We want to sell a training glove for people whose right hand has gone weak or stiff after a stroke. It is air-powered, with its own pump and controls, and it slowly closes the hand to nearly a fist and opens it flat again. Patients use it at home, at a table or in bed, usually with a relative helping. The hand is limp and often sweaty. Each digit has to move its own weight plus its share of a light cup, call it 60 g. A full close or open should take no more than 15 s, and any single digit must be able to sit out while the others train. One size should fit hands from 165 to 185 mm long. Plan on two 20-minute sessions a day for a year.

Keep it under 600 g in all, with no more than 250 g of that on the hand. Anything that isn't on the hand must fit in 130 x 85 x 50 mm, not counting whatever leads to the glove, and must work up to 0.8 m away. It should run for an hour and a half on a charge and charge from an ordinary 5 V USB-C lead, whose plug body is 12.35 x 6.5 mm. If the battery dies mid-grip, the hand must be let go within a minute. If somebody snags the thing, it should come apart cleanly at under 40 N and not drag on the arm.

We expect 30,000 a year. It will sell online for about 70 euros, so it can't cost us more than 25 to make. Our factory is a general consumer-goods one: plastics and rubber moulding, sheet metal, turning and milling, cutting and sewing, painting, printing, circuit boards and final assembly. The usual trade suppliers are nearby for pumps, valves, motors, batteries, tubing, blown parts, springs and fasteners.

## Design

**What a limp hand asks for**

A digit and its share of a cup weigh 60 g. Taken at 90 mm from the knuckle, that needs 0.6 N x 0.09 m = 0.05 N·m. Two 20-minute sessions a day at about 22 s a cycle make some 40,000 cycles a year. The helper puts the glove on a hand that can't assist, so it must open wide and close by hook and loop.

**Decisions**

1. **One bellows on the back of each digit, driven both ways.** Pressure lengthens the bellows. A strip under it hardly stretches, so the digit curls; vacuum pulls it straight. The alternative is a second bellows in the palm for opening. At 17 mm thick it would lie between the hand and the cup, and it would double the bellows bill.

2. **Bellows size.** The folds are 17 mm over the crests and 9.5 mm at the roots, about 12.5 mm effective. At 100 kPa that gives 12.3 N. The axis is 13.25 mm above the middle of the strip, so the torque is 0.16 N·m at rest. The folds' own spring takes part of it; I estimate 0.08 N·m left in a finger at a fist, still above 0.05. At -60 kPa the same area gives 7.4 N, or 0.10 N·m for opening before losses. The bellows are TPU, bought from a blow-moulder in three sizes, each in one length with no joint.

3. **Strip and clips.** The strip is TPU, with a web 14.5 x 1.5 mm and thin hems for stitching. It is moulded at a resting curl, 21° per 20 mm span on a finger, between straight and fist. Nylon clips, 24 in all, hold the bellows' necks and push into sockets in the strip. Index, middle and ring share one strip size, so three moulds serve five digits.

4. **Pump off the hand.** Pump (68 g), valves (32 g) and cell (47 g) would add 147 g to a glove of about 180 g, which breaks the 250 g limit. They go in a box on a hose about 0.9 m long. No wire runs to a sweaty hand.

5. **One air circuit and five hand taps.** Separate solenoids could shut off each digit, but with four digits left out they would draw 4 x 0.25 A on top of 1.2 A. A 2.2 Ah cell would then last 1.0 h, not 1.5 h, and the cost rises. A moulded stopcock in each digit's line does the job with no power. Four stand at 17 mm pitch on a manifold over the cuff; the thumb's hangs in its own tube. The 24 mm handles can't all stand square at that pitch: with one at a quarter turn, its neighbour stops at 52°. The seal therefore shuts from 44°. A tap that only shut would trap its digit's air, and a dead cell would then leave that digit gripping. So a 0.6 mm vent goes through each side of the barrel, 45° off the digit's port, and opens a shut digit to the room. The seal's ribs keep the vents off the air line while the handle stands within about 10° of its tube. Between there and 44° the tap leaks some 5 L/min through one vent or 10 L/min through both, more than the pump gives, so a handle left halfway slackens the other digits too.

6. **One pump, two three-way valves.** A 3 L/min diaphragm pump gives +120 and -60 kPa. With both valves on it fills the hose; with both off it empties it. A spring relief valve caps pressure at 110 kPa. Strokes are timed, which saves a pressure sensor.

7. **Letting go.** The power key stops the pump, holds both valves on for 2 s and then drops them, so the air passes off through the pump. For a dead cell there is a 0.15 mm bleed jet in the box's air header, always open.

8. **The hose as the breakaway.** Its plug has two O-rings, and the outer one snaps behind a 6.7 mm throat in a 7 mm bore. Air pushes it out with only 4.2 N (38.5 mm² x 0.11 MPa). A loose box weighs only about 3 N, so a plug at the box alone would stay in and the box would be dragged along. The hose therefore has the same plug at both ends. One sits in the box, so the hose can be changed without opening the case; the other sits in a socket on a 50 mm tail at the glove, and parts there when the hose is caught, whether the box is held or not. The tail is that short because a snag on the tail itself can't part. On the glove, a pull goes through the tubes to collared nipples, then to base blocks sewn to the cloth, and no clip carries it.

9. **The box.** The 27 mm pump and 18.6 mm cell lie side by side with the valves stacked between them. Together they span 66 mm of about 70 mm inside. Ribs locate them and foam under the board holds them down, with no brackets. The front feet stand under the three touch keys, so a press doesn't tip the box.

10. **Cloth.** The back panel and its wrist flap are 2 mm loop-faced neoprene, so hooks hold anywhere on it. A palm wing from the thumb's side meets the flap, and a strap 18 mm wide runs through the thumb's web. The knuckle band and five stalls are cut in one piece; pockets and loops close under the digits.

**How it is made at 30,000 a year**

- Cloth, hook patches and foam: steel-rule die cutting. Outlines are flat, and the shape comes from sewing.
- Strips: moulded TPU, with the parting along the hems.
- Clips and tip anchors: moulded nylon. They spring over the bellows from the side.
- Base blocks, nipples, distributor, its lid, air port, hose socket and header cap: moulded PP. The lid and the cap are ultrasonically welded.
- Stopcocks, handles and hose plugs: moulded acetal, for sliding and snap fits. Each stopcock's two vents are then drilled in one pass, in a jig with a guide bush.
- Plug seals and pump elbows: moulded silicone.
- Manifold halves, case shells and light mask: moulded ABS, with the case sprayed silver. Face: moulded smoked PC.
- Board: FR4, etched and reflowed; its springs and lead sockets are then soldered through it. Touch springs: coiled steel, nickel plated so that they solder.
- Bought: bellows, pump, valves, relief valve, jet, cell, tubing, O-rings, connectors, screws, feet and binding tape.

**Tubes and leads**

- Hose, tail and branches are 6.5 x 4 mm soft PVC on 4.7 mm barbs.
- Inside the box, 6 x 3 mm silicone tube fits 4 mm nozzles. Two moulded elbows turn the corner between pump and valves.
- Pump, valves and cell plug into the board. Their leads have slack for the top to lift 40 mm.

**Order of assembly and service**

1. Sew the finger panel to the back panel, bind the flap, and sew on the bare strips while the cloth is flat. Clips stand 21.5 mm above the cloth and would be in the needle's way.
2. Close pockets and loops; sew on wing, strap and base blocks.
3. Push in clips and tip anchors. Fit a nipple to each bellows, leak-test it and snap it in from the side.
4. Weld the distributor's lid, pipe the taps' bodies to it, close the manifold, snap in the taps' plugs and push on the tubes.
5. Pipe the air unit and lay it in the lower shell with the cell. Build board, mask and face into the top, plug in the leads and close with four screws from below.
6. Push the tail on the glove and its socket, and connect the hose at both ends; test pressure, vacuum, every tap and the timer.

A bellows snaps out for replacement, and the cell unplugs after four screws.

**Check against the brief**

- Cost, 25 euros: not costed; suppliers' prices and our own work must be added up before release. One pump, hand taps, timed strokes, shared strip sizes and standard bought parts serve it.
- Mass: estimated at 500 g in all, 180 g on the hand; to be weighed.
- Box, 130 x 85 x 50 mm: met, 118 x 75 x 43.4 mm over port flange, keys and feet.
- Reach, 0.8 m: met, with about 0.9 m of hose.
- Running time, 1.5 h: met, 2.2 Ah / 1.2 A = 1.8 h even with both valves always on.
- USB-C charging: the plug's fit isn't shown. The 12.6 x 6.8 mm opening leaves its body 0.12 mm a side, and the board's play in its screw holes alone is 0.1 mm, so the opening must be widened. At 0.25 A a full charge takes about 9 h, so it is an overnight job.
- Near-fist and flat again with 60 g a digit: to be tested; about 0.08 N·m estimated either way against 0.05.
- Stroke within 15 s: to be tested; estimated 3 to 11 s.
- Leaving a digit out: the tap geometry allows it; the seal is to be tested.
- Hands of 165 to 185 mm: to be tested by fitting.
- Release within a minute of a dead battery: to be tested. With its tap open I estimate half a minute for a digit, through the bleed jet. With its tap shut it has about 0.03 L to lose through a vent that passes some 5 L/min at first, so about a second. The seal against the vented barrel is to be tested, also at the 52° where a neighbour's handle stops it.
- Breakaway under 40 N: to be tested; estimated 12 to 28 N at the glove's end of the hose, with the box held or loose. The pull is to be tested there on a limp arm, which may slide before the plug lets go; if so, the throat must be widened. A loose box that falls may be left hanging on the arm, since its weight of 3 N alone parts neither plug: it still needs an anchor to table or bed.
- Sweaty hand: not shown. Neoprene holds sweat in; how to wash and dry the glove with its tubes on has to be worked out.
- Fitting a limp hand: to be tested. Palm and wrist open wide, but the pockets and loops are sewn shut and may have to open too.
- A year's use: to be tested, over 40,000 cycles, or up to 146,000 if strokes take only 3 s. The bellows' fatigue life is the main risk.

Still open: nothing senses how hard the hand resists, so the relief valve sets the limit, 0.18 N·m at rest. There is no separate emergency stop, only the power key. The buyer has yet to say whether both will do for a stiff hand. Under vacuum with no hand in it, the glove curls backward, so only a limp finger's own joints stop it at flat; the strip must get a stop there.

design.py (build123d, millimetres) builds the pieces and their assembly, and ends with product, the parts list, where each made piece names the folder of its shop programs. Its other words: bodies: what moves as one, the first standing still; joins: how the copies of a body hold; joints: a tree, each at 0 in the pose drawn; followers: pushed along until they touch; cables: drawn only; order: each copy with the way it comes from, and how far; show: about six seconds of the product at work; stands: false if it is held, hung or bolted down; slings: cloth or cord fast to two bodies; limbs: a latch, tab or flap that bends as part of its piece; yearly: how many are made in a year; spec: the ratings, loads, sizes and flows of such a product; drives: what moves each axis; tools: tool points with their payload. Part 1 of 2:

FILE: design.py
"""Pneumatic hand rehabilitation glove, right hand, with its pump controller."""
from collections import namedtuple
from math import asin, atan2, degrees, hypot, radians, sqrt, tan

from build123d import *


DRAFT = 1
RIB, RIB_DRAFT = 1.2, 0.6
PLAY = 0.1  # a side, between mouldings
SHEAR, SHEAR_L, SHEAR_LEAD = 0.2, 1.2, 0.6  # an ultrasonic shear joint in PP: its interference a side, depth and loose lead
BASE = (Align.CENTER, Align.CENTER, Align.MIN)
TOP = (Align.CENTER, Align.CENTER, Align.MAX)

# Tubes and barbs
HOSE_D, HOSE_BORE = 6.5, 4
INNER_D, INNER_BORE = 6, 3  # on the nozzles' barbs it grips with 0.3 MPa, against 0.12 of air
BARB_STEM, BARB_CREST, BARB_TIP, BARB_BORE, BARB_L = 4.2, 4.7, 3.9, 2.2, 7  # for 4 mm tube
RING_BORE, RING_CORD, RING_ROOT, RING_GROOVE = 4.5, 1.5, 4.6, 2  # O-ring 4.5 x 1.5 in a 7 mm bore

# Digits. Origin on the bellows' axis at the clip where the digit begins to arch, x toward the tip, z away from the hand.
# spans: from the base block to each next clip, up to the origin. pitch and curl: each of the three spans of the arch, along the backbone.
# deep: the pocket. loop: where the loop sits. extension, flexion: how far the line from knuckle to tip swings either way from straight.
Size = namedtuple("Size", "spans pitch curl deep loop extension flexion")
SIZES = {
    "finger": Size((24, 22.5, 21), 20, 21, 16, 21, 15, 105),
    "little": Size((22.5, 21, 20), 17.5, 20, 15, 15, 10, 105),
    "thumb": Size((24, 22.5), 16.5, 8, 18, 14.5, 15, 90),
}
LEVER = 14  # bellows' axis above the cloth
CREST_D, NECK_D, FOLDS, CREST_R, ROOT_R = 17, 9.5, 4, 0.75, 0.4
CREST_WALL, ROOT_WALL, NECK_BORE = 0.6, 0.7, 6.7
SPOUT_D, SPOUT_RIB, SPOUT_ENDS, BEAD_D = 7, 7.8, (-5, 3.5), 11
CLIP_L, CLIP_W, CLIP_TOP, CLIP_MOUTH = 8, 13, 7.5, 7
CLIP_BACK, SOCKET_FLOOR, STUD_D, STUD_HEAD_D, STUD_HEAD_T = 2.2, 3.4, 4.4, 6, 1
WEB_W, WEB_T, HEM_W, HEM_T = 14.5, 1.5, 22, 0.8
SOCKET_L, SOCKET_W, SOCKET_TOP, BUTTON_D = 10.4, 16, -8.6, 3.4
FOOT_Z = SOCKET_FLOOR - LEVER
BLOCK_L, BLOCK_W, BLOCK_TOP, BLOCK_BAR, BLOCK_WALL = 17, 16, 10, 3, 2
BLOCK_HEM_L, BLOCK_HEM_ROOT, BLOCK_HEM_T = 7, 1.8, 1
NIPPLE_D, NIPPLE_COLLAR, COLLAR_D, NECK_CATCH, KEY_CATCH = 5.6, 1.2, 8.4, 0.35, 0.4
ANCHOR_W, ANCHOR_TOP, ANCHOR_R, ANCHOR_ROOM = 15, 8, 6, 2.2

# Cloth. Outlines are corners (x, y, radius); a fold is a point on its line, the way across it, its angle and inner radius.
Fold = namedtuple("Fold", "at way angle radius")
CLOTH, STRAP_T, PATCH_T = 2, 1, 1
STALL_W, CROTCH_R, TOE_R, TOE_FLAT = 24, 2, 2, 2.2
POCKET_R, POCKET_BACK, LOOP_L = 8, 12, 11  # POCKET_BACK: from the backbone's end to the pocket's middle
GRAIN = 13.5  # the finger panel is cut along the hand's axis
BINDING_W, BINDING_T = 6, 0.5
GLOVE = Pos(-1, 0, 27.3) * Rot(3, 0, 0) * Rot(0, -10.5, 0)
THUMB_ROLL, LIP_R, THUMB_AT = 65, 4, 12.5
LIP_L = THUMB_AT + STALL_W / 2
LIP = Pos(4, 130.5) * Rot(0, 0, 23)  # where the cloth turns down toward the thumb
KNUCKLES = {"index": (47, 106.5, 24.5), "middle": (66, 82.5, 17.5), "ring": (67.5, 50, 5.5), "little": (54.5, 19, -4.5)}
SEAM = [(1, 112), (3, 98), (13, 60), (23, 36), (28.5, 12), (28.5, 1)]
FLAP_FOLDS = [Fold((-20, -3), -90, -35, 9), Fold((-35, -32), -106.5, 39.5, 10)]
FLAP = [(-62.5, 5, 0), (-65, -20, 0), (-69, -45, 80), (-69, -89, 17), (-42, -82, 30), (-10, -69, 12), (-3, -35, 60), (9, -9, 30), (28.5, 1, 0)]
CUFF = [(-98, 84, 0), (-108, 83, 3), (-110, 73, 2), (-86, 57, 6), (-84, 30, 20), (-79, 12, 15)]
WING_L, WING_W, WING_AT = 90, 56, (-100, -5)  # along the thumb's side; with the flap it closes on 150 to 230 mm of girth
WING = [(0, 0, 0), (0, -WING_L, 20), (WING_W, -WING_L, 20), (WING_W, 0, 0)]
STRAP_L, STRAP_W = 215, 18
STRAP_ROOT = Pos(-99, 81) * Rot(0, 0, 263)  # sewn under the cuff's corner on the thumb's side
STRAP = [(0, -STRAP_W / 2, 0), (STRAP_L, -STRAP_W / 2, 5), (STRAP_L, STRAP_W / 2, 5), (0, STRAP_W / 2, 0)]
STRAP_FOLDS = [Fold((x, 0), *lie) for x, *lie in ((48, -35, 91, 3), (60, -52, 20, 3), (104, -53, 55, 3), (116, -60, 46, 3), (154, 48, 158, 3), (177, -8, -85, 3))]
FLAP_PATCH, TAB_PATCH, TAB_X = (40, 20, 3), (28, 14, 3), STRAP_L - 17
THREAD_D, STITCH, ZIGZAG_W, OVERLOCK_W, TAB_BOX, ROOT_BOX = 0.3, 3, 3, 2, (18, 9), (7, 13)

# Manifold and stopcocks. Origin on the tubes' axis, x toward the fingers.
MANIFOLD = GLOVE * Pos(-69, 38.3, 12) * Rot(0, 0, 16.4) * Rot(0, -4, 0)
BOX_L, BOX_W, BOX_REAR_R, BOX_FRONT_R = 31, 61, 8, 5
BOX_UP, BOX_DOWN, BOX_WALL, BOX_SEAT = 7, 11, 1.5, -2
BOX_SCREWS = [(-8.5, -23.5), (-8.5, 23.5), (8.5, 0)]
COCK_PITCH, REAR_PORT = 17, 17
COCK_Y = [COCK_PITCH * k for k in (1.5, 0.5, -0.5, -1.5)]
BARREL_D, BARREL_H = 10.5, 15
PLUG_D, PLUG_CORE, PLUG_STEM, PLUG_HOLE = 7, 5.2, 4.4, 2.4
SEAL_L, SEAL_SQUEEZE, SEAL_GRIP, SEAL_RIB, WINDOW_D, WINDOW_ANGLE, RIB_ANGLE = 6, 0.2, 0.08, 0.7, 6.15, 50, 12
LEDGE_Z, CATCH, PRONG_W = -6.3, 0.45, 2.4
COCK_X = (BOX_L + BARREL_D) / 2
COCK_FRONT, COCK_REAR = 12.5, 14.5
COCK_VENT_D, COCK_VENT_X = 0.6, 2.45  # it meets the bore 45 degrees to either side of the digit's port
HANDLE_L, HANDLE_W, HANDLE_H, HANDLE_HUB, HANDLE_HOLLOW, HANDLE_BLEND = 24, 4.4, 5.5, 9, 5.6, 4
THUMB_COCK = 41  # behind the thumb's base block
TROUGH_X, TROUGH_L, TROUGH_W, TROUGH_UP, TROUGH_DOWN, TROUGH_WALL = -2, 5.4, 56.8, 3.2, 3.6, 1.2
STEM_D, CRADLE_X, CRADLE_D, LINK_END = 4.4, 9.3, 6.6, 11.5

# Controller. Origin under the middle of the case, x toward the keys.
CASE = Pos(7, -92.3, 7.4) * Rot(0, 0, 19) * Rot(0, -1.7, 0) * Rot(-6, 0, 0)
CASE_L, CASE_W, CASE_R, CASE_H = 116, 74, 23, 40
SPLIT, WALL, BOTTOM_R, RIM_R, RIM_W = 23.5, 2, 12, 2, 4.5
FACE_T, DECK_T, TONGUE, TONGUE_H = 1.2, 1.6, 0.9, 1.5
KEY_X, KEY_PITCH, KEY_D, KEY_RISE = 40, 17, 13, 0.4
KEYS = [(KEY_X, KEY_PITCH * k) for k in (1, 0, -1)]
FIGURE_X, FIGURE_L, FIGURE_W, SEGMENT_W = 1, 47, 27, 3.4
SEGMENTS = [(FIGURE_X, FIGURE_L / 2 * k, 0) for k in (1, 0, -1)] + [(FIGURE_X + FIGURE_W / 2 * i, FIGURE_L / 4 * k, 90) for i in (1, -1) for k in (1, -1)]
MASK_L, MASK_W, MASK_WALL, MASK_GAP = 34, 54, 1.1, 0.3  # MASK_GAP: under the face
LUG_L, LUG_PITCH = 3.4, 9
MASK_PEGS = [(FIGURE_X + 7, -17), (FIGURE_X - 7, -6)]
BOARD_X0, BOARD_X1, BOARD_W, BOARD_R, BOARD_T, BOARD_TOP = -27, 55, 58, 15, 1.6, 33.8
BOARD_Z = BOARD_TOP - BOARD_T
BOARD_SCREWS = [(-22, -24), (-22, 24)]
FRONT_SCREWS, REAR_SCREWS = [(49, -10.5), (49, 10.5)], [(-35, -28.5), (-35, 28.5)]
BOSS_D, PILLAR_D, PILLAR_FLOOR = 4.6, 8.4, 2
SCREW_D, PILOT_D, PILOT_DEPTH, SHORT_SCREW, CASE_SCREW = 2, 1.5, 7, 6, 8
FEET = [(x, y * k) for x, y in ((-33, 16), (KEY_X + 1, 14)) for k in (-1, 1)]  # the front pair stands under the keys
SPRING_D, SPRING_WIRE, SPRING_FREE = 8, 0.4, 8
SPRING_L = CASE_H - FACE_T - BOARD_TOP
USB_W, USB_H, USB_L, USB_X = 8.94, 3.26, 6.8, 55.9  # USB Type-C receptacle
LEAD_SOCKETS = {"pump": (24, -1), "suction": (24, 8), "pressure": (31.5, 8)}  # JST PH
CELL_SOCKET = (31.5, -2)
PUMP_AT, PUMP_D, HEAD_L, MOTOR_D, MOTOR_L = (-11.5, -19.7, 17), 27, 24, 24.4, 31
NOZZLE_D, NOZZLE_BARB, NOZZLE_L, NOZZLE_Z = 4, 4.4, 6.5, 6.5
ELBOW_L = 13
SLEEVE_X, SLEEVE_L, SLEEVE_T, SLEEVE_WRAP = 13, 15, 4, 350
VALVE_X, VALVE_W, VALVE_H, VALVE_HEAD, VALVE_COIL = -25, 12, 13, 8, 20
VALVE_Z = [PUMP_AT[2] - NOZZLE_Z, PUMP_AT[2] + NOZZLE_Z]
CELL_AT, CELL_D, CELL_L = (-26, 23.4, 12), 18.6, 68
CELL_PAD, CELL_PAD_T, VALVE_PAD, VALVE_PAD_T = (30, 12, 1), 12, (16, 10, 1), 3  # EVA foam, pressed in by about a millimetre
HEADER_X, HEADER_D, HEADER_BORE, HEADER_FOOT = -46, 7.4, 4.4, 6.5
CAP_T, JET_D, JET_L, JET_BORE = 1.2, 2.5, 2, 0.15
PORT_D, PORT_BORE, PORT_DEPTH, FLANGE_T = 9.4, 7, 8.5, 1.2
PORT_THROAT, PORT_LEAD, PORT_RAMP, RING_ROOM = 6.7, 1, 0.3, (2.5, 6.8)  # RING_ROOM: the depths between which the port has its full bore
RELIEF_Y, RELIEF_D, RELIEF_L = 16.5, 9, 12
GRIP_D, GRIP_CORE, GRIP_RIBS, GRIP_PITCH = 11, 8.4, 5, 2.5
SWELL = (CASE_H - SPLIT) * tan(radians(DRAFT))
PORT_X = -CASE_L / 2 - SWELL - FLANGE_T - 0.1
GRIP_L = GRIP_RIBS * GRIP_PITCH


def arch(size):
    """Radius of the backbone's underside at rest."""
    return size.pitch / radians(size.curl)


def along(size, x):
    """On the bellows' axis, x along the backbone from the digit's origin."""
    return Pos(x) if x <= 0 else Pos(0, 0, -LEVER - arch(size)) * Rot(0, degrees(x / arch(size)), 0) * Pos(0, 0, LEVER + arch(size))


def stations(size):
    """Where base block, clips and tip anchor stand along the backbone."""
    return [-sum(size.spans[k:]) for k in range(len(size.spans))] + [size.pitch * k for k in range(4)]


def backbone_end(size):
    return stations(size)[-1] + SOCKET_L / 2


def point(place, x=0, y=0, z=0):
    return list((place * Pos(x, y, z)).position)


def way(place, x=0, y=0, z=0):
    return list((place * Pos(x, y, z)).position - place.position)


DIGITS = {
    "thumb": ("thumb", GLOVE * LIP * Pos(0, 0, -LIP_R - CLOTH) * Rot(-THUMB_ROLL, 0, 0) * Pos(0, THUMB_AT, LIP_R + CLOTH + LEVER)),
    **{name: ("little" if name == "little" else "finger", GLOVE * Pos(x, y, LEVER) * Rot(0, 0, heading)) for name, (x, y, heading) in KNUCKLES.items()},
}
FINGERS = list(KNUCKLES)


def size_of(digit):
    return SIZES[DIGITS[digit][0]]


def on_digit(digit, x):
    return DIGITS[digit][1] * along(size_of(digit), x)


def station(digit, k):
    """0: the base block, then the clips, -1: the tip anchor."""
    return on_digit(digit, stations(size_of(digit))[k])


def of_size(*kinds):
    return [digit for digit, (kind, _) in DIGITS.items() if kind in kinds]


def turned(profile):
    """Corners (x, r) turned about X."""
    return Solid.revolve(Face(Wire.make_polygon([(x, r, 0) for x, r in profile])), 360, Axis.X)


def upright(profile):
    """Corners (z, r) turned about Z."""
    return Rot(0, -90, 0) * turned(profile)


def barb(root, length=BARB_L):
    """Outside corners (x, r) of a hose barb that starts at root; a negative length points back."""
    tip, back = root + length, -1 if length > 0 else 1
    return [(root, BARB_STEM / 2), (tip + 4.2 * back, BARB_STEM / 2), (tip + 4.2 * back, BARB_CREST / 2), (tip + 2 * back, BARB_CREST / 2), (tip, BARB_TIP / 2)]


def pin(start, end, d):
    """A core pin along X, d across at its tip."""
    return turned([(start, 0), (start, d / 2 + abs(end - start) * tan(radians(RIB_DRAFT))), (end, d / 2), (end, 0)])


def post(x, y, z0, z1, d, draft=RIB_DRAFT):
    """A round boss or hole from its root at z0 to its tip at z1, where it is d across."""
    return Solid.make_cone(d / 2 + abs(z1 - z0) * tan(radians(draft)), d / 2, abs(z1 - z0), Plane((x, y, z0), z_dir=(0, 0, z1 - z0)))


def blank(corners):
    """A flat face from corners (x, y, radius)."""
    face = Face(Wire.make_polygon([(x, y, 0) for x, y, _ in corners]))
    for x, y, radius in corners:
        if radius:
            face = face.fillet_2d(radius, [face.vertices().sort_by_distance((x, y, 0))[0]])
    return face


def oblong(length, width, radius):
    return [(length / 2 * i, width / 2 * k, radius) for i, k in ((-1, -1), (1, -1), (1, 1), (-1, 1))]


def allowance(fold, thickness):
    return radians(abs(fold.angle)) * (fold.radius + thickness / 2)


def fold_line(fold):
    return Pos(*fold.at) * Rot(0, 0, fold.way)


def carried(fold, thickness, share=1):
    """Where a fold takes the cloth that lies a share of the way through it."""
    length, centre = allowance(fold, thickness), thickness + fold.radius if fold.angle > 0 else -fold.radius
    return fold_line(fold) * Pos(-length / 2, 0, centre) * Rot(0, -fold.angle * share, 0) * Pos(length / 2 - length * share, 0, -centre) * fold_line(fold).inverse()


def lying(x, y, thickness, run):
    """Where a run of folds takes a point of the flat cloth."""
    place = Pos()
    for fold in run:
        share = (fold_line(fold).inverse() * Pos(x, y)).position.X / allowance(fold, thickness) + 0.5
        if share > 0:
            place *= carried(fold, thickness, min(share, 1))
    return place * Pos(x, y)


def between(face, line, x0, x1):
    found = face.intersect(line * Pos((x0 + x1) / 2) * Face.make_rect(x1 - x0, 900))
    return found.faces() if found else []


def folded(face, thickness, *runs, under=0, over=0):
    """A flat face as cloth, laid over its folds. Each run of folds leads away from the part that stays flat."""
    def slab(flat):
        return Solid.extrude(Pos(0, 0, -under) * flat, (0, 0, under + thickness + over))

    def rolled(zone, fold):
        line, length, ribs = fold_line(fold), allowance(fold, thickness), []
        for share in (k / 6 for k in range(7)):
            x = length * (share - 0.5)
            cut = between(line.inverse() * zone, Pos(), x - 1e-4, x + 1e-4)[0].bounding_box()
            rib = Wire.make_polygon([(x, cut.min.Y, -under), (x, cut.max.Y, -under), (x, cut.max.Y, thickness + over), (x, cut.min.Y, thickness + over)])
            ribs.append(carried(fold, thickness, share) * line * rib)
        return Solid.make_loft(ribs)

    parts = []
    for run in runs:
        place, rest = Pos(), Compound([face])
        for fold in run:
            line, half = fold_line(fold), allowance(fold, thickness) / 2
            near = between(rest, line, -500, -half)
            if fold is run[0]:
                face = near[0]
            else:
                parts += [place * slab(flat) for flat in near]
            parts += [place * rolled(zone, fold) for zone in between(rest, line, -half, half)]
            place, rest = place * carried(fold, thickness), Compound(between(rest, line, half, 500))
        parts += [place * slab(flat) for flat in rest.faces()]
    return slab(face).fuse(*parts, tol=2e-3).solid()


# ---------------------------------------------------------------- cloth

LIP_FOLD = Fold((0, 0), 0, -THUMB_ROLL, LIP_R)
LIP_ROLL = allowance(LIP_FOLD, CLOTH)
LIP_FOLD = LIP_FOLD._replace(at=point(LIP, 0, LIP_ROLL / 2)[:2], way=LIP.orientation.Z + 90)


def on_lip(x, y, radius=0):
    return (*point(LIP, x, y)[:2], radius)


def stall_root(digit):
    """Where a digit's stall leaves the flat finger panel."""
    return LIP * Pos(0, LIP_ROLL + THUMB_AT) if digit == "thumb" else Pos(*KNUCKLES[digit][:2]) * Rot(0, 0, KNUCKLES[digit][2])


def on_stall(digit, x, y, radius=0):
    return (*point(stall_root(digit), x, y)[:2], radius)


def pocket_middle(size):
    return backbone_end(size) - POCKET_BACK


def stall_folds(size):
    """A stall arches under its backbone; then its toe turns down over the fingertip, square to the pocket."""
    bow = Fold((0, 0), 0, -degrees(backbone_end(size) / arch(size)), arch(size) - CLOTH)
    toe = Fold((0, 0), 0, degrees(POCKET_BACK / arch(size)) - 90, TOE_R)
    return [bow._replace(at=(allowance(bow, CLOTH) / 2, 0)), toe._replace(at=(allowance(bow, CLOTH) + TOE_FLAT + allowance(toe, CLOTH) / 2, 0))]


def toe_sizes(size):
    """The flat stall's length, which takes its toe to the pocket's floor, and the length of the pocket that it shuts."""
    run = stall_folds(size)
    past = run[1].at[0] + allowance(run[1], CLOTH) / 2
    x, _, z = point(along(size, pocket_middle(size)).inverse() * Pos(0, 0, -LEVER - CLOTH) * lying(past, 0, CLOTH, run), z=CLOTH)
    return past + z + LEVER + size.deep, 2 * x


def toe_corners(size):
    return [(toe_sizes(size)[0], STALL_W / 2 * side, POCKET_R - 1) for side in (-1, 1)]


SEAM_LINE = [on_lip(-6, LIP_ROLL + LIP_L), on_lip(-6, -1), *[(x, y, 0) for x, y in SEAM]]
BACK = [*SEAM_LINE[-2::-1], on_lip(-32, LIP_ROLL + LIP_L, 6), on_lip(-56, LIP_ROLL + 19, 20), on_lip(-76, LIP_ROLL + 1), on_lip(-84, -1), on_lip(-104, -4, 8), *CUFF, *FLAP]
CROTCHES = [("little", -6, "ring", -17), ("ring", -4, "middle", -7), ("middle", -10, "index", -3)]  # how far each slot runs back along its two fingers
THUMB_WEB = [(22, -16, 8), (7, -15, 5), (7, -4, 4)]


def panel_outline(stalls=True):
    """The finger panel as it is cut, or only its part on the back of the hand."""
    def stall(digit):
        return [on_stall(digit, *corner) for corner in (toe_corners(size_of(digit)) if stalls else [(0, -half), (0, half)])]

    half = STALL_W / 2
    corners = [*SEAM_LINE, (36, 1.5, 4), on_stall("little", -3, -half, 5)]
    for near, near_x, far, far_x in CROTCHES:
        corners += [*stall(near), on_stall(near, near_x, half, CROTCH_R), on_stall(far, far_x, -half, CROTCH_R)]
    thumb_web = [on_stall("index", -2, half, 3), *(on_lip(*corner) for corner in THUMB_WEB), on_lip(0, -1)]
    return corners + stall("index") + thumb_web + ([on_stall("thumb", 0, -half), *stall("thumb")] if stalls else stall("thumb")[1:])


def make_back_panel():
    """Loop-faced neoprene cloth: back of the hand, cuff and wrist flap."""
    with BuildPart() as panel:
        add(folded(blank(BACK), CLOTH, [LIP_FOLD], FLAP_FOLDS))
    return panel.part


def make_palm_wing():
    """Loop-faced cloth on the thumb's side. It goes round the ball of the thumb, and the flap hooks on it; off the hand it lies folded under the back panel"""
    with BuildPart() as wing:
        extrude(blank(WING), CLOTH, dir=(0, 0, 1))
    return wing.part


def make_finger_panel():
    """The blue back of the glove: the band over the knuckles and five stalls, cut in one."""
    band, stalls = folded(blank(panel_outline(stalls=False)), CLOTH, [LIP_FOLD]), []
    for digit in DIGITS:
        size, place = size_of(digit), carried(LIP_FOLD, CLOTH) if digit == "thumb" else Pos()
        stalls.append(place * stall_root(digit) * folded(blank([(-0.2, STALL_W / 2, 0), (-0.2, -STALL_W / 2, 0), *toe_corners(size)]), CLOTH, stall_folds(size)))
    with BuildPart() as panel:
        add(band.fuse(*stalls, tol=2e-3), rotation=(0, 0, -GRAIN))
    return panel.part


BOUND = [(FLAP[0][0] + 2, 25, 0), *FLAP, (40, 7, 0), (40, 25, 0)]


def make_binding():
    """Elastic tape folded round the flap's edge."""
    flap = blank(BOUND)
    outer, inner = (Face(flap.outer_wire().offset_2d(d)) for d in (BINDING_T, -BINDING_W))
    hem = between(outer.cut(inner).face(), Rot(0, 0, -90), -0.5, 500)[0]
    with BuildPart() as tape:
        add(folded(hem, CLOTH, FLAP_FOLDS, under=BINDING_T, over=BINDING_T))
        add(folded(flap, CLOTH, FLAP_FOLDS), mode=Mode.SUBTRACT)
    return tape.part


def sling_blank(size, length):
    """Outline and folds of a palm-side sling, whose edges are overlocked to the arched edges of the stall."""
    roll = Fold((0, 0), 0, 90, POCKET_R)
    flat, bend = STALL_W / 2 - POCKET_R, allowance(roll, CLOTH)
    edge = [(x, flat + bend + size.deep - POCKET_R - arch(size) + sqrt(arch(size) ** 2 - x ** 2)) for x in (length * k / 6 for k in range(-3, 4))]
    corners = [(x, -y, 0) for x, y in edge] + [(x, y, 0) for x, y in edge[::-1]]
    return corners, [[roll._replace(at=(0, side * (flat + bend / 2)), way=90 * side)] for side in (1, -1)]


def pocket_length(size):
    return toe_sizes(size)[1]


def make_sling(kind, length):
    corners, runs = sling_blank(SIZES[kind], length)
    with BuildPart() as sling:
        add(folded(blank(corners), CLOTH, *runs))
    return sling.part


def make_pocket(kind):
    return make_sling(kind, pocket_length(SIZES[kind]))


def make_loop(kind):
    return make_sling(kind, LOOP_L)


def make_strap():
    """In use it is turned back round the cuff's slanting edge, which lays it hooks down and points it at the thumb's web. It runs over the back of the hand (130 mm) and down between
    thumb and index finger (25 mm), and its last 40 mm hook on the closed flap in the palm; the hand's girth doesn't enter into this."""
    with BuildPart() as strap:
        add(folded(blank(STRAP), STRAP_T, STRAP_FOLDS))
    return strap.part


def make_patch(sizes, thickness=PATCH_T):
    """Hook tape, or a foam pad."""
    with BuildPart() as patch:
        with BuildSketch():
            RectangleRounded(*sizes)
        extrude(amount=thickness)
    return patch.part


# ---------------------------------------------------------------- actuators


FOLD_START = CLIP_L / 2 + 0.1


def beside(size, x, *corners):
    """Corners (offset, diameter) of the bellows' wall, next to the station at x."""
    return [(along(size, x), (offset, d / 2)) for offset, d in corners]


def fold_group(size, k, inside):
    """The arcs of the roots and crests that follow the k-th station, each in its own place; straight flanks join them."""
    start, end = stations(size)[k:k + 2]
    stretch = 1 + LEVER / arch(size) * (start >= 0)
    start, end = start + (FOLD_START if k else BLOCK_L / 2 + 0.1) / stretch, end - FOLD_START / stretch
    half, root, crest = (end - start) / FOLDS / 2, NECK_D / 2 + ROOT_R, CREST_D / 2 - CREST_R
    root_r, crest_r = ROOT_R + ROOT_WALL * inside, CREST_R - CREST_WALL * inside
    flank = degrees(atan2(crest - root, half * stretch) + asin((root_r + crest_r) / hypot(crest - root, half * stretch)))
    arcs = []
    for n in range(2 * FOLDS + 1):
        centre, radius, middle = (crest, crest_r, 90) if n % 2 else (root, root_r, 270)
        turn = -flank if n % 2 else flank
        first, last = middle - turn * (n > 0), middle + turn * (n < 2 * FOLDS)
        arcs.append((along(size, start + n * half), *(tuple(Vector(0, centre) + Vector(radius, 0).rotate(Axis.Z, angle))[:2] for angle in (first, (first + last) / 2, last))))
    return arcs


def bellows_skin(size, first, last, inside):
    """The bellows' outside or inside, from one station to another: the ribbed spout, groups of folds between thick necks, and the closed end."""
    xs, neck = stations(size), NECK_BORE if inside else NECK_D
    (mouth, shoulder), wall = SPOUT_ENDS, BLOCK_L / 2 - BLOCK_WALL - 0.2
    ribs = [(mouth + 2 * k + dx, d) for k in range(4) for dx, d in ((0.5, SPOUT_D), (1.1, SPOUT_RIB), (1.7, SPOUT_D))]
    spout = [(mouth, HOSE_BORE), (shoulder, HOSE_BORE), (wall, neck)] if inside else [(mouth, SPOUT_D), *ribs, (shoulder, SPOUT_D), (wall - 0.8, BEAD_D), (wall, BEAD_D), (wall, neck)]
    catch = BLOCK_WALL + 0.1 - CLIP_L / 2
    knob = [(0, neck), (0.6, neck - 1.2)] if inside else [(catch, neck), (catch, BEAD_D), (ANCHOR_ROOM - 1, BEAD_D), (ANCHOR_ROOM - 0.1, neck - 1)]
    skin = beside(size, xs[first], *([(0, neck)] if first else spout))
    for k in range(first, last):
        step = CLIP_L / 2 - 1
        skin += beside(size, xs[k], (step, neck)) * (inside and k > 0) + fold_group(size, k, inside) + beside(size, xs[k + 1], (-step, neck)) * inside
    return skin + beside(size, xs[last], *(knob if last == len(xs) - 1 else [(0, neck)]))


BELLOWS_PARTS = ("root bellows", "bellows", "tip bellows")


def make_bellows(kind, part):
    """A digit's bellows is bought in one straight blown length, with no joint in it, and lies curled in its clips."""
    size = SIZES[kind]
    first, last = [0, len(size.spans), len(size.spans) + 1, len(size.spans) + 3][part:part + 2]
    faces, ends = [], []
    for inside in (False, True):
        rims = []
        for place, *corners in bellows_skin(size, first, last, inside):
            rims += [place * Edge.make_circle(r, Plane.YZ.offset(x)) for x, r in (corners[0], corners[-1])]
            if len(corners) > 1:
                faces.append(place * Face.revolve(Edge.make_three_point_arc(*corners), 360, Axis.X))
        faces += [Face.make_surface_from_curves(a, b) for a, b in zip(rims[1::2], rims[2::2])]
        ends.append((rims[0], rims[-1]))
    for k, (outer, inner) in enumerate(zip(*ends)):
        faces += [Face(Wire(outer)), Face(Wire(inner))] if k and part == 2 else [Face(Wire(outer), [Wire(inner)])]
    with BuildPart() as bellows:
        add(Solid(Shell(faces)))
    return bellows.part


def stud():
    """Under a foot. Its barbed head is pushed through the backbone once this is sewn on"""
    seat = STUD_HEAD_T - LEVER
    return upright([(FOOT_Z + 0.5, 0), (FOOT_Z + 0.5, STUD_D / 2), (seat, STUD_D / 2), (seat, STUD_HEAD_D / 2), (seat - 0.2, STUD_HEAD_D / 2), (-LEVER, STUD_D / 2), (-LEVER, 0)])


def make_clip():
    """A C that takes the bellows' neck from the side; its back swells where it is bent most."""
    with BuildPart() as clip:
        with BuildSketch(Plane.YZ) as section:
            with Locations((0, FOOT_Z)):
                Rectangle(CLIP_W, CLIP_TOP - FOOT_Z, align=(Align.CENTER, Align.MIN))
            fillet(section.vertices().group_by(Axis.Y)[-1], 1.5)
            Circle(NECK_D / 2 + CLIP_BACK)
            Circle(NECK_D / 2, mode=Mode.SUBTRACT)
            jaw = [(0, CLIP_MOUTH / 2), (-4, CLIP_MOUTH / 2), (-7, NECK_D / 2), (-CLIP_W, NECK_D / 2)]
            Polygon(*jaw, *[(y, -z) for y, z in jaw[::-1]], align=None, mode=Mode.SUBTRACT)
        extrude(amount=CLIP_L / 2, both=True, taper=RIB_DRAFT)
        with BuildSketch(Plane.YZ):  # coring
            with Locations((0, -7.8)):
                RectangleRounded(8.8, 2.2, 0.8)
        extrude(amount=CLIP_L / 2, both=True, taper=-RIB_DRAFT, mode=Mode.SUBTRACT)
        add(stud())
    return clip.part


def side_slot(x, d, catch, reach=BLOCK_WALL / 2 + 0.4):
    """A seat in a cross wall at x, open to -y past two catches."""
    with BuildPart() as slot:
        with BuildSketch(Plane.YZ.offset(x)):
            Circle(d / 2)
            Polygon((0, d / 2 - catch), (-d / 2, d / 2 - catch), (-10, d / 2 + 0.6), (-10, -d / 2 - 0.6), (-d / 2, catch - d / 2), (0, catch - d / 2), align=None)
        extrude(amount=reach, both=True)
    return slot.part


def key_slot(x, reach=BLOCK_WALL / 2 + 0.4):
    """A square seat in a cross wall at x, open to -y past two barbs."""
    half = NIPPLE_D / 2 + PLAY
    barb_z = NIPPLE_D / 2 - KEY_CATCH
    side = [(half, half), (-half, half), (-half, barb_z), (-half - 0.6, barb_z), (-half - 2.6, half + 0.2), (-10, half + 0.6)]
    with BuildPart() as slot:
        with BuildSketch(Plane.YZ.offset(x)):
            Polygon(*side, *[(y, -z) for y, z in side[::-1]], align=None)
        extrude(amount=reach, both=True)
    return slot.part


def make_base_block():
    """A frame that takes the nipple's square and the bellows' neck. Its hem, under the first folds, is sewn to the glove."""
    wall_x = (BLOCK_L - BLOCK_WALL) / 2
    seats = [side_slot(wall_x, NECK_D, NECK_CATCH), key_slot(-wall_x)]
    with BuildPart() as block:
        with BuildSketch(Plane.XZ):
            with Locations((0, (BLOCK_TOP - LEVER) / 2)):
                RectangleRounded(BLOCK_L, BLOCK_TOP + LEVER, 1.2)
        extrude(amount=BLOCK_W / 2, both=True, taper=RIB_DRAFT)
        with BuildSketch(Plane.XZ):
            with Locations((BLOCK_L / 2, -LEVER)):
                Polygon((-BLOCK_WALL, 0), (BLOCK_HEM_L, 0), (BLOCK_HEM_L, BLOCK_HEM_T), (0, BLOCK_HEM_ROOT), (-BLOCK_WALL, BLOCK_HEM_ROOT), align=None)
        extrude(amount=BLOCK_W / 2, both=True, taper=RIB_DRAFT)
        with BuildSketch(Plane.XZ):
            with Locations((0, (BLOCK_TOP - LEVER) / 2)):
                RectangleRounded(BLOCK_L - 2 * BLOCK_WALL, BLOCK_TOP + LEVER - 2 * BLOCK_BAR, 1)
        extrude(amount=BLOCK_W / 2, both=True, taper=-RIB_DRAFT, mode=Mode.SUBTRACT)
        add(seats, mode=Mode.SUBTRACT)
    return block.part


NIPPLE_BARB = -BLOCK_L / 2 - NIPPLE_COLLAR - 0.1
NIPPLE_INNER = BLOCK_WALL - BLOCK_L / 2 + 0.2
NIPPLE_ENDS = (NIPPLE_BARB - BARB_L, SPOUT_ENDS[1] - 0.5)


def make_nipple():
    """A barb for the branch tube and one for the bellows' spout. The square between its collars sits in the base block."""
    def flange(x, root, end):
        return [(x, root), (x + 0.05, COLLAR_D / 2), (x + NIPPLE_COLLAR - 0.05, COLLAR_D / 2), (x + NIPPLE_COLLAR, end)]

    shank, collar, front = NIPPLE_D / 2 - 0.1, NIPPLE_BARB + NIPPLE_COLLAR, NIPPLE_INNER + NIPPLE_COLLAR
    outside = [*barb(NIPPLE_BARB, -BARB_L)[:0:-1], *flange(NIPPLE_BARB, BARB_STEM / 2, shank), *flange(NIPPLE_INNER, shank, BARB_STEM / 2), *barb(front, NIPPLE_ENDS[1] - front)[1:]]
    with BuildPart() as nipple:
        add(turned([(NIPPLE_ENDS[0], 0), *outside, (NIPPLE_ENDS[1], 0)]))
        with Locations(((collar + NIPPLE_INNER) / 2, 0)):
            Box(NIPPLE_INNER - collar, NIPPLE_D, NIPPLE_D)
        add([pin(end, NIPPLE_INNER, BARB_BORE) for end in NIPPLE_ENDS], mode=Mode.SUBTRACT)
    return nipple.part


ANCHOR_CATCH = 0.7


def make_tip_anchor():
    """A round-topped slab on a clip's foot. It takes the bellows' closed end from the side."""
    rear, skirt = -CLIP_L / 2, SOCKET_TOP + 0.3
    seat = side_slot(rear + BLOCK_WALL / 2, NECK_D, ANCHOR_CATCH)
    side = [(CLIP_W / 2, FOOT_Z - 1), (CLIP_W / 2, skirt), (ANCHOR_W / 2, skirt + 1), (ANCHOR_W / 2, ANCHOR_TOP + 0.1)]
    with BuildPart() as anchor:
        with BuildSketch(Plane.YZ) as front:
            Polygon(*side, *[(-y, z) for y, z in side[::-1]], align=None)
            fillet(front.vertices().group_by(Axis.Y)[-1], ANCHOR_R)
        extrude(amount=CLIP_L, both=True)
        with BuildSketch(Plane.XZ) as flank:
            with Locations((0, FOOT_Z)):
                Rectangle(CLIP_L, ANCHOR_TOP - FOOT_Z, align=(Align.CENTER, Align.MIN))
            fillet(flank.vertices().group_by(Axis.Y)[-1].sort_by(Axis.X)[-1], 2.5)
        extrude(amount=ANCHOR_W / 2 + 1, both=True, taper=RIB_DRAFT, mode=Mode.INTERSECT)
        with BuildSketch(Plane.XZ.offset(-4.4)):
            with Locations((0, -8.1)):
                RectangleRounded(4.4, 1.8, 0.8)  # coring
        extrude(amount=ANCHOR_W, taper=-RIB_DRAFT, mode=Mode.SUBTRACT)
        with BuildSketch(Plane.XZ.offset(-BEAD_D / 2 - 0.2)):
            with Locations(((rear + BLOCK_WALL + ANCHOR_ROOM) / 2, 0)):
                Rectangle(ANCHOR_ROOM - rear - BLOCK_WALL - 0.2, BEAD_D + 0.4)
        room = extrude(amount=ANCHOR_W, taper=-RIB_DRAFT, mode=Mode.PRIVATE)
        add([room.fillet(BEAD_D / 2 - 0.4, room.edges().group_by(Axis.Y)[-1].filter_by(Axis.X)), seat], mode=Mode.SUBTRACT)
        add(stud())
    return anchor.part


def socket():
    """The cup of the backbone that a foot stands in; and the room in it for foot, stud and head."""
    seat, hole, head = STUD_HEAD_T - LEVER, STUD_D / 2 + PLAY / 2, STUD_HEAD_D / 2 + PLAY
    with BuildPart() as cup:
        with BuildSketch(Plane.XY.offset(-LEVER)):
            RectangleRounded(SOCKET_L - 0.1, SOCKET_W, 1)
        extrude(amount=LEVER + SOCKET_TOP, taper=DRAFT)
    with BuildPart() as room:
        with Locations((0, 0, FOOT_Z)):
            Box(CLIP_L + PLAY, CLIP_W + PLAY, SOCKET_TOP + 1 - FOOT_Z, align=BASE)
        add(upright([(FOOT_Z, 0), (FOOT_Z, hole), (seat, hole), (seat, head), (-LEVER - 1, head), (-LEVER - 1, 0)]))
    return cup.part, room.part


def web_section():
    """The web that bends, between two thin hems that take the stitches."""
    with BuildSketch() as section:
        with Locations((0, -LEVER)):
            Rectangle(WEB_W, WEB_T, align=(Align.CENTER, Align.MIN))
            Rectangle(HEM_W, HEM_T, align=(Align.CENTER, Align.MIN))
    return section.sketch


def make_backbone(kind):
    """One strip a digit: a web that bends but doesn't stretch, with a socket for each clip and the tip anchor. It is moulded at the curl in which it rests"""
    (cup, room), size, section = socket(), SIZES[kind], Plane.YZ * web_section()
    places = [along(size, x) for x in stations(size)[1:]]
    button = Pos(0, SOCKET_W / 2, FOOT_Z - 0.2) * Rot(-90, 0, 0) * post(0, 0, -0.3, 0.5, BUTTON_D - 1, 30)
    with BuildPart() as backbone:
        extrude(section, stations(size)[1] - SOCKET_L / 2)
        revolve(section, Axis((0, 0, -LEVER - arch(size)), (0, 1, 0)), degrees(backbone_end(size) / arch(size)))
        add([place * Pos(0, 0, 0.02) * cup for place in places] + [places[-1] * button])
        add([place * room for place in places], mode=Mode.SUBTRACT)
    return backbone.part


# ---------------------------------------------------------------- stopcocks and manifold

PLUG_TOP = BARREL_H / 2
SEAL_ROOM = SEAL_L / 2 + 0.3


def bore_radius(z):
    return PLUG_D / 2 + z * tan(radians(DRAFT))


def cock_bore():
    """A taper for plug and seal, a bearing for the stem, and a recess for its barbs."""
    hole = PLUG_STEM / 2 + PLAY
    return upright([(-PLUG_TOP, 0), (-PLUG_TOP, PLUG_D / 2), (LEDGE_Z, PLUG_D / 2 - 0.1), (LEDGE_Z, hole), (-SEAL_ROOM - 0.4, hole), (-SEAL_ROOM, hole + 0.4), (-SEAL_ROOM, bore_radius(-SEAL_ROOM)),
                    (PLUG_TOP - 0.8, bore_radius(PLUG_TOP - 0.8)), (PLUG_TOP, bore_radius(PLUG_TOP) + 0.3), (PLUG_TOP, 0)])


def plug_core(less=0):
    """Round with two flats, which turn the seal."""
    with BuildPart() as core:
        with BuildSketch(Plane.XY.offset(-SEAL_L / 2)):
            Circle((PLUG_CORE - less) / 2)
            Rectangle(PLUG_CORE + 1, PLUG_STEM - less, mode=Mode.INTERSECT)
        extrude(amount=SEAL_L / 2 + SEAL_ROOM)
    return core.part


def prongs():
    """The plug's split stem, whose barbs snap under the barrel's ledge."""
    stem, ledge = PLUG_STEM / 2, LEDGE_Z - 0.15
    with BuildPart() as fork:
        add(upright([(-PLUG_TOP, 0), (-PLUG_TOP, stem), (ledge - 0.3, stem + CATCH), (ledge, stem + CATCH), (ledge, stem), (-SEAL_L / 2, stem), (-SEAL_L / 2, 0)]))
        Box(PRONG_W, BARREL_D, BARREL_H, mode=Mode.INTERSECT)
        Box(BARREL_D, PRONG_W, BARREL_H, mode=Mode.SUBTRACT)
    return fork.part


def make_plug_seal():
    """A greased sleeve on the plug. Narrow ribs, squeezed by a fifth, part four windows: two with the cross hole, two blind. It fills less than 80% of its gland"""
    outside, half, core = PLUG_D / 2 + SEAL_SQUEEZE, SEAL_L / 2, plug_core(SEAL_GRIP)
    window = Face(Wire.make_polygon([(r, 0, (half - SEAL_RIB) * k) for r, k in ((WINDOW_D / 2, -1), (PLUG_D, -1), (PLUG_D, 1), (WINDOW_D / 2, 1))]))
    with BuildPart() as seal:
        Cylinder(outside, SEAL_L)
        chamfer(seal.edges().filter_by(GeomType.CIRCLE), SEAL_SQUEEZE)
        for middle, angle in ((0, WINDOW_ANGLE), (90, 180 - WINDOW_ANGLE - 2 * RIB_ANGLE)):
            with PolarLocations(0, 2, start_angle=middle - angle / 2):
                add(Solid.revolve(window, angle, Axis.Z), mode=Mode.SUBTRACT)
        lips = [edge for edge in seal.edges().filter_by(Axis.Z) if abs(edge.center().Z) < 0.1 and edge.center().length > PLUG_D / 2]
        chamfer(lips, SEAL_SQUEEZE)  # so that the ribs ride over the ports' edges
        add(core, mode=Mode.SUBTRACT)
        Cylinder(PLUG_HOLE / 2, BARREL_D, rotation=(0, 90, 0), mode=Mode.SUBTRACT)
    return seal.part


def make_stopcock():
    """The digit's port is in front. One drilled hole vents both sides of the barrel: the seal's blind windows part the vents from the air when the tap is open, and join one to the digit when it is shut."""
    room, widest = cock_bore(), BARREL_D - BARREL_H * tan(radians(RIB_DRAFT))
    with BuildPart() as body:
        add([post(0, 0, 0, BARREL_H / 2 * side, widest) for side in (1, -1)])
        fillet(body.edges().sort_by(Axis.Z)[0], 1)
        add([turned([(0, 0), *barb(0, length), (length, 0)]) for length in (COCK_FRONT, -COCK_REAR)])
        add([pin(COCK_FRONT, 0, BARB_BORE), pin(-COCK_REAR, 0, BARB_BORE), room], mode=Mode.SUBTRACT)
        with Locations((COCK_VENT_X, 0)):
            Cylinder(COCK_VENT_D / 2, BARREL_D, rotation=(90, 0, 0), mode=Mode.SUBTRACT)
    return body.part


WING_Z = PLUG_TOP + 1.5


def make_handle():
    """Plug and wings in one; the cross hole lies along the wings. It is shut from 44 degrees to a quarter turn, so two neighbours are both shut before their wings meet, at 52."""
    top, lower = PLUG_TOP + HANDLE_H, [plug_core(), prongs()]
    with BuildPart() as handle:
        add(upright([(SEAL_ROOM, 0), *((z, bore_radius(z) - PLAY) for z in (SEAL_ROOM, PLUG_TOP)), (PLUG_TOP, 0)]))
        for part in lower:
            add(part)
        add([post(0, 0, WING_Z, z, HANDLE_HUB - 2 * abs(z - WING_Z) * tan(radians(DRAFT)), DRAFT) for z in (PLUG_TOP, top)])
        fillet(handle.edges().sort_by(Axis.Z)[-1], 0.6)
        for z, draft in ((WING_Z, 0), (top - 0.7, 0.15)):
            with BuildSketch(Plane.XY.offset(z)) as plan_view:
                SlotOverall(HANDLE_L - 2 * draft, HANDLE_W - 2 * draft)
                Circle(HANDLE_HUB / 2 - 0.2 - draft)
                fillet([corner for corner in plan_view.vertices() if abs(corner.X) < HANDLE_HUB / 2], HANDLE_BLEND + draft)
        wings = loft(ruled=True, mode=Mode.PRIVATE)
        add(wings.fillet(1, wings.edges().group_by(Axis.Z)[-1]))
        add([post(0, 0, top, PLUG_TOP, HANDLE_HOLLOW - 0.3, 1.5), post(0, 0, PLUG_TOP, SEAL_ROOM + 1.3, 4.2, DRAFT)], mode=Mode.SUBTRACT)
        Cylinder(PLUG_HOLE / 2, BARREL_D, rotation=(0, 90, 0), mode=Mode.SUBTRACT)
    return handle.part


def box_half(height):
    """A half of the manifold's housing, from the parting out to height, with notches for its six stems and a cradle that pinches the link tubes on the stopcocks' barbs."""
    outline = blank([(-BOX_L / 2, -BOX_W / 2, BOX_REAR_R), (BOX_L / 2, -BOX_W / 2, BOX_FRONT_R), (BOX_L / 2, BOX_W / 2, BOX_FRONT_R), (-BOX_L / 2, BOX_W / 2, BOX_REAR_R)])
    side = 1 if height > 0 else -1
    with BuildPart() as half:
        extrude(outline, abs(height), dir=(0, 0, side), taper=DRAFT)
        fillet(half.edges().group_by(Axis.Z)[-(height > 0)], 1)
        extrude(Face(outline.outer_wire().offset_2d(-BOX_WALL)), abs(height) - BOX_WALL, dir=(0, 0, side), taper=DRAFT, mode=Mode.SUBTRACT)
        with Locations([(BOX_L / 2 - 1, y) for y in COCK_Y] + [(1 - BOX_L / 2, REAR_PORT * k) for k in (1, -1)]):
            Cylinder(STEM_D / 2 + PLAY, 5, rotation=(0, 90, 0), mode=Mode.SUBTRACT)
        with BuildSketch():
            with Locations((CRADLE_X, 0)):
                Rectangle(RIB - 0.2, BOX_W - BOX_WALL)
        extrude(amount=height - side * BOX_WALL / 2, taper=-RIB_DRAFT)
        with Locations([(CRADLE_X, y) for y in COCK_Y]):
            Cylinder(CRADLE_D / 2, 2 * RIB, rotation=(0, 90, 0), mode=Mode.SUBTRACT)
    return half.part


def make_manifold_cover():
    half, ceiling = box_half(BOX_UP), BOX_UP - BOX_WALL
    with BuildPart() as cover:
        add(half)
        add([post(x, y, ceiling, BOX_SEAT, 4.4) for x, y in BOX_SCREWS])
        add([post(x, y, BOX_SEAT, ceiling - 1, PILOT_D) for x, y in BOX_SCREWS], mode=Mode.SUBTRACT)
    return cover.part


def make_manifold_base():
    half = box_half(-BOX_DOWN)
    with BuildPart() as base:
        add(half)
        add([post(x, y, BOX_WALL - BOX_DOWN, BOX_SEAT + 1, 6.8, DRAFT) for x, y in BOX_SCREWS])
        for x, y in BOX_SCREWS:
            add([post(x, y, 0, BOX_SEAT, 4.6, 6), post(x, y, BOX_SEAT, -BOX_DOWN, SCREW_D + 0.3), post(x, y, -BOX_DOWN, BOX_SEAT - 1.5, 4.4, DRAFT)], mode=Mode.SUBTRACT)
    return base.part


REAR_BARB = -BOX_L / 2 - 0.2
TROUGH_FRONT = TROUGH_X + TROUGH_L / 2


def trough_room():
    with BuildPart() as room:
        with BuildSketch(Plane((TROUGH_X, 0, TROUGH_UP))):
            RectangleRounded(TROUGH_L - 2 * TROUGH_WALL, TROUGH_W - 2 * TROUGH_WALL, 0.5)
        extrude(amount=TROUGH_WALL - TROUGH_UP - TROUGH_DOWN, taper=RIB_DRAFT)
    return room.part


def make_distributor():
    """One hose in, five branches out"""
    front, rear, room = COCK_X - COCK_REAR - 0.3, REAR_BARB - BARB_L, trough_room()
    with BuildPart() as trough:
        for height in (TROUGH_UP, -TROUGH_DOWN):
            with BuildSketch(Plane((TROUGH_X, 0, 0))):
                RectangleRounded(TROUGH_L, TROUGH_W, 1)
            extrude(amount=height, taper=DRAFT)
        with Locations([(0, y) for y in COCK_Y]):
            add(turned([(TROUGH_X, 0), *barb(TROUGH_X, front - TROUGH_X), (front, 0)]))
            add(pin(front, TROUGH_X, BARB_BORE - 0.2), mode=Mode.SUBTRACT)
        with Locations([(0, REAR_PORT * k) for k in (1, -1)]):
            add(turned([(TROUGH_X, 0), (TROUGH_X, STEM_D / 2), (REAR_BARB, STEM_D / 2), *barb(REAR_BARB, -BARB_L), (rear, 0)]))
            add(pin(rear, TROUGH_X, BARB_BORE - 0.3), mode=Mode.SUBTRACT)
        add(room, mode=Mode.SUBTRACT)
    return trough.part


def make_distributor_lid():
    """Welded on by ultrasound. The lead locates it; the band behind, drawn as moulded, melts into the trough's walls"""
    with BuildPart() as lid:
        with BuildSketch():
            RectangleRounded(TROUGH_L - 0.1, TROUGH_W - 0.1, 1)
        extrude(amount=TROUGH_WALL, taper=DRAFT)
        for tight, depth in ((SHEAR, SHEAR_L), (-PLAY / 2, SHEAR_L + SHEAR_LEAD)):
            with BuildSketch():
                RectangleRounded(TROUGH_L + 2 * (tight - TROUGH_WALL), TROUGH_W + 2 * (tight - TROUGH_WALL), 0.5 + tight)
            extrude(amount=-depth, taper=DRAFT)
        with BuildSketch(Plane.XY.offset(-SHEAR_L - SHEAR_LEAD)):
            RectangleRounded(TROUGH_L - 2 * TROUGH_WALL - 1.9, TROUGH_W - 2 * TROUGH_WALL - 1.9, 0.3)
        extrude(amount=SHEAR_L + SHEAR_LEAD, taper=DRAFT, mode=Mode.SUBTRACT)
    return lid.part


# ---------------------------------------------------------------- controller

DECK_Z = CASE_H - FACE_T - DECK_T
MASK_H, LUG_H = CASE_H - FACE_T - MASK_GAP - BOARD_TOP, DECK_Z - BOARD_TOP
USB_Z = BOARD_Z - USB_H / 2


def plan(inset, z):
    """The case's outline at height z, so far inside its widest line."""
    inset -= SWELL
    return Pos(0, 0, z) * blank(oblong(CASE_L - 2 * inset, CASE_W - 2 * inset, CASE_R - inset))


def tub(inset):
    """The lower shell's body, so far inside its skin."""
    with BuildPart() as body:
        extrude(plan(inset, SPLIT), SPLIT - inset, dir=(0, 0, -1), taper=DRAFT)
        fillet(body.edges().group_by(Axis.Z)[0], BOTTOM_R - inset)
    return body.part


def port_notch():
    return Solid.make_cylinder(PORT_D / 2 + PLAY, 6, Plane((-CASE_L / 2 - 2, 0, SPLIT), z_dir=(1, 0, 0)))


def saddle(x, y, z, d):
    """A rib from the side wall across the floor, with a round seat."""
    with BuildPart() as rib:
        with BuildSketch(Plane.XY.offset(z - 2)):
            with Locations((x, y + (3 if y > 0 else -3))):
                Rectangle(RIB, d + 9)
        extrude(amount=3 - z, taper=-RIB_DRAFT)
        with Locations((x, y, z)):
            Cylinder(d / 2, 4, rotation=(0, 90, 0), mode=Mode.SUBTRACT)
    return rib.part


VENTS = [(x, 3) for x in range(8, 24, 4)]
PILLARS = [(x, y, BOARD_Z) for x, y in FRONT_SCREWS] + [(x, y, SPLIT) for x, y in REAR_SCREWS]

def make_lower_shell():
    outside, room, reach = tub(0), tub(WALL), tub(WALL / 2)
    pump_x, pump_y, pump_z = PUMP_AT
    ribs = [saddle(pump_x + HEAD_L - 4, pump_y, pump_z, PUMP_D + 4 * PLAY)]
    ribs += [saddle(SLEEVE_X + x, pump_y, pump_z, MOTOR_D + 1.5 * SLEEVE_T) for x in (3, SLEEVE_L - 3)]
    ribs += [saddle(CELL_AT[0] + x, CELL_AT[1], CELL_AT[2], CELL_D + 2 * PLAY) for x in (16, CELL_L - 16)]
    ribs += [Rot(0, 0, 90) * saddle(RELIEF_Y + RELIEF_L / 3, -HEADER_X, SPLIT, RELIEF_D + 2 * PLAY)]  # the wall behind it keeps the relief valve on its tube
    with BuildPart() as fittings:
        add(ribs)
        add([post(x, y, 1, top, PILLAR_D) for x, y, top in PILLARS])
        with BuildSketch(Plane.XY.offset(CELL_AT[2] - 3)):  # the cell's end stops
            with Locations([(CELL_AT[0] + x, CELL_AT[1] + 5) for x in (-RIB, CELL_L + RIB)]):
                Rectangle(RIB, CELL_D + 2)
        extrude(amount=4 - CELL_AT[2], taper=-RIB_DRAFT)
        with BuildSketch(Plane.XY.offset(SPLIT)):  # the valves' pocket
            with Locations([(VALVE_X + 8, side * (VALVE_W / 2 + 0.25 + RIB / 2)) for side in (1, -1)]):
                Rectangle(7, RIB)
        extrude(amount=1 - SPLIT, taper=-RIB_DRAFT)
        with BuildSketch(Plane.XY.offset(VALVE_Z[0] - VALVE_H / 2)):
            with Locations([(VALVE_X + x, 0) for x in (9, VALVE_COIL + 3)]):
                Rectangle(RIB, VALVE_W + 1)
        extrude(amount=-3, taper=-RIB_DRAFT)
    with BuildPart() as shell:
        add(outside)
        extrude(plan(WALL - TONGUE, SPLIT), TONGUE_H, taper=3)
        extrude(plan(WALL, SPLIT), TONGUE_H, mode=Mode.SUBTRACT)
        add(room, mode=Mode.SUBTRACT)
        add(fittings.part & reach.fuse(Solid.extrude(plan(WALL + 0.3, SPLIT - 1), (0, 0, CASE_H))))
        add([port_notch(), Pos(-CASE_L / 2, 0, SPLIT) * Solid.make_box(6, PORT_D + 2 * PLAY, 3, Plane((-2, -PORT_D / 2 - PLAY, 0)))], mode=Mode.SUBTRACT)
        for x, y, top in PILLARS:
            add([post(x, y, 0, top - PILLAR_FLOOR, 5.7), post(x, y, top - PILLAR_FLOOR, top, SCREW_D + 0.3)], mode=Mode.SUBTRACT)
        with BuildSketch():
            with Locations(VENTS):
                SlotOverall(10, 1.6, rotation=90)
        extrude(amount=WALL, taper=3, mode=Mode.SUBTRACT)
    return shell.part


def deck_room():
    with BuildPart() as room:
        extrude(plan(WALL, SPLIT), DECK_Z - SPLIT, taper=DRAFT)
    return room.part


def make_upper_shell():
    """The silver rim, and the deck that carries face and board."""
    room = deck_room()
    with BuildPart() as shell:
        extrude(plan(0, SPLIT), CASE_H - SPLIT, taper=DRAFT)
        fillet(shell.edges().group_by(Axis.Z)[-1], RIM_R)
        add(room, mode=Mode.SUBTRACT)
        extrude(plan(WALL - TONGUE - 1.5 * PLAY, SPLIT), TONGUE_H + 0.2, taper=3, mode=Mode.SUBTRACT)
        extrude(plan(RIM_W + SWELL - 1.5 * PLAY, CASE_H - FACE_T), FACE_T, taper=-3, mode=Mode.SUBTRACT)
        for screws, tip in ((FRONT_SCREWS + BOARD_SCREWS, BOARD_TOP), (REAR_SCREWS, SPLIT)):
            add([post(x, y, DECK_Z, tip, BOSS_D) for x, y in screws])
            add([post(x, y, tip, min(tip + PILOT_DEPTH, DECK_Z + DECK_T), PILOT_D) for x, y in screws], mode=Mode.SUBTRACT)
        add([post(x, y, DECK_Z + DECK_T, SPLIT + PILOT_DEPTH, SCREW_D + 0.3) for x, y in REAR_SCREWS], mode=Mode.SUBTRACT)
        with BuildSketch(Plane.XY.offset(DECK_Z)):
            with Locations(KEYS):
                Circle(SPRING_D / 2 + 0.6)
            with Locations((FIGURE_X, 0)):
                RectangleRounded(MASK_L + 0.3, MASK_W + 0.3, 2)
        extrude(amount=DECK_T, taper=-3, mode=Mode.SUBTRACT)
        add(port_notch(), mode=Mode.SUBTRACT)
        with BuildSketch(Plane.YZ.offset(CASE_L / 2 - WALL - 1)):
            with Locations((0, USB_Z)):
                RectangleRounded(12.6, 6.8, 2)  # takes a USB Type-C plug's overmould, 12.35 x 6.5
        extrude(amount=WALL + 2, taper=-DRAFT, mode=Mode.SUBTRACT)
    return shell.part


def make_face():
    """Smoked polycarbonate with three raised keys; the display shines through it."""
    with BuildPart() as face:
        extrude(plan(RIM_W + SWELL, CASE_H - FACE_T), FACE_T, taper=DRAFT)
        with BuildSketch(Plane.XY.offset(CASE_H)):
            with Locations(KEYS[0], KEYS[2]):
                Circle(KEY_D / 2)
            with Locations(KEYS[1]):
                RectangleRounded(KEY_D, KEY_D, 4)
        extrude(amount=KEY_RISE)
        chamfer(face.edges().group_by(Axis.Z)[-1], KEY_RISE - 0.1)
    return face.part


def segment_length(turn):
    return (FIGURE_L / 2 if turn else FIGURE_W) - SEGMENT_W - 1.4


def make_light_mask():
    """A light well round each segment of the figure. Six lugs stand between board and deck, so that the foam under the board pushes on the shell and not on the face's adhesive"""
    with BuildPart() as mask:
        with BuildSketch(Plane.XY.offset(LUG_H)):
            with Locations((FIGURE_X, 0)):
                RectangleRounded(MASK_L, MASK_W, 2)
        extrude(amount=MASK_H - LUG_H, taper=DRAFT)
        with BuildSketch(Plane.XY.offset(LUG_H)):
            for x, y, turn in SEGMENTS:
                with Locations((x, y)):
                    SlotOverall(segment_length(turn) + 2 * MASK_WALL + 1, SEGMENT_W + 2 * MASK_WALL, rotation=turn)
        extrude(amount=-LUG_H, taper=DRAFT)
        with BuildSketch(Plane.XY.offset(LUG_H)):
            with Locations((FIGURE_X, 0)):
                with GridLocations(LUG_PITCH, BOARD_W - LUG_L, 3, 2):
                    Rectangle(RIB, LUG_L)
        extrude(amount=-LUG_H, taper=RIB_DRAFT)
        with BuildSketch(Plane.XY.offset(MASK_H)):
            for x, y, turn in SEGMENTS:
                with Locations((x, y)):
                    SlotOverall(segment_length(turn), SEGMENT_W, rotation=turn)
        extrude(amount=-MASK_H, taper=DRAFT, mode=Mode.SUBTRACT)
        add([post(x, y, LUG_H, -BOARD_T, 1.9) for x, y in MASK_PEGS])
    return mask.part


BOARD = [(BOARD_X0, -BOARD_W / 2, 2), (BOARD_X1, -BOARD_W / 2, BOARD_R), (BOARD_X1, BOARD_W / 2, BOARD_R), (BOARD_X0, BOARD_W / 2, 2)]
BOARD_HOLES = [(FRONT_SCREWS + BOARD_SCREWS + MASK_PEGS, SCREW_D + 0.2)]


def make_board():
    with BuildPart() as board:
        extrude(blank(BOARD), BOARD_T)
        for places, d in BOARD_HOLES:
            with Locations(places):
                Hole(d / 2)
    return board.part


def make_touch_spring():
    with BuildPart() as spring:
        with BuildSketch():
            Circle(SPRING_D / 2)
            Circle(SPRING_D / 2 - SPRING_WIRE, mode=Mode.SUBTRACT)
        extrude(amount=SPRING_L)
    return spring.part


HEADER_BARB = HEADER_D / 2 + 6.2
PORT_INSIDE = PORT_X - HEADER_X + FLANGE_T + WALL + 0.4


def header_bore():
    return post(0, 0, HEADER_FOOT - SPLIT, 2.8, HEADER_BORE - 0.4)


def port_seat():
    """Corners (x, r) of the room for a hose plug, from the mouth in."""
    near, far = RING_ROOM
    steps = ((PORT_LEAD, near - PORT_RAMP, PORT_THROAT), (near, far, PORT_BORE), (far + PORT_RAMP, PORT_DEPTH, PORT_THROAT))
    return [(0, 0), (0, PORT_BORE / 2 + 0.4), *((x, d / 2 - (x - start) * tan(radians(RIB_DRAFT))) for start, end, d in steps for x in (start, end)), (PORT_DEPTH, 0)]
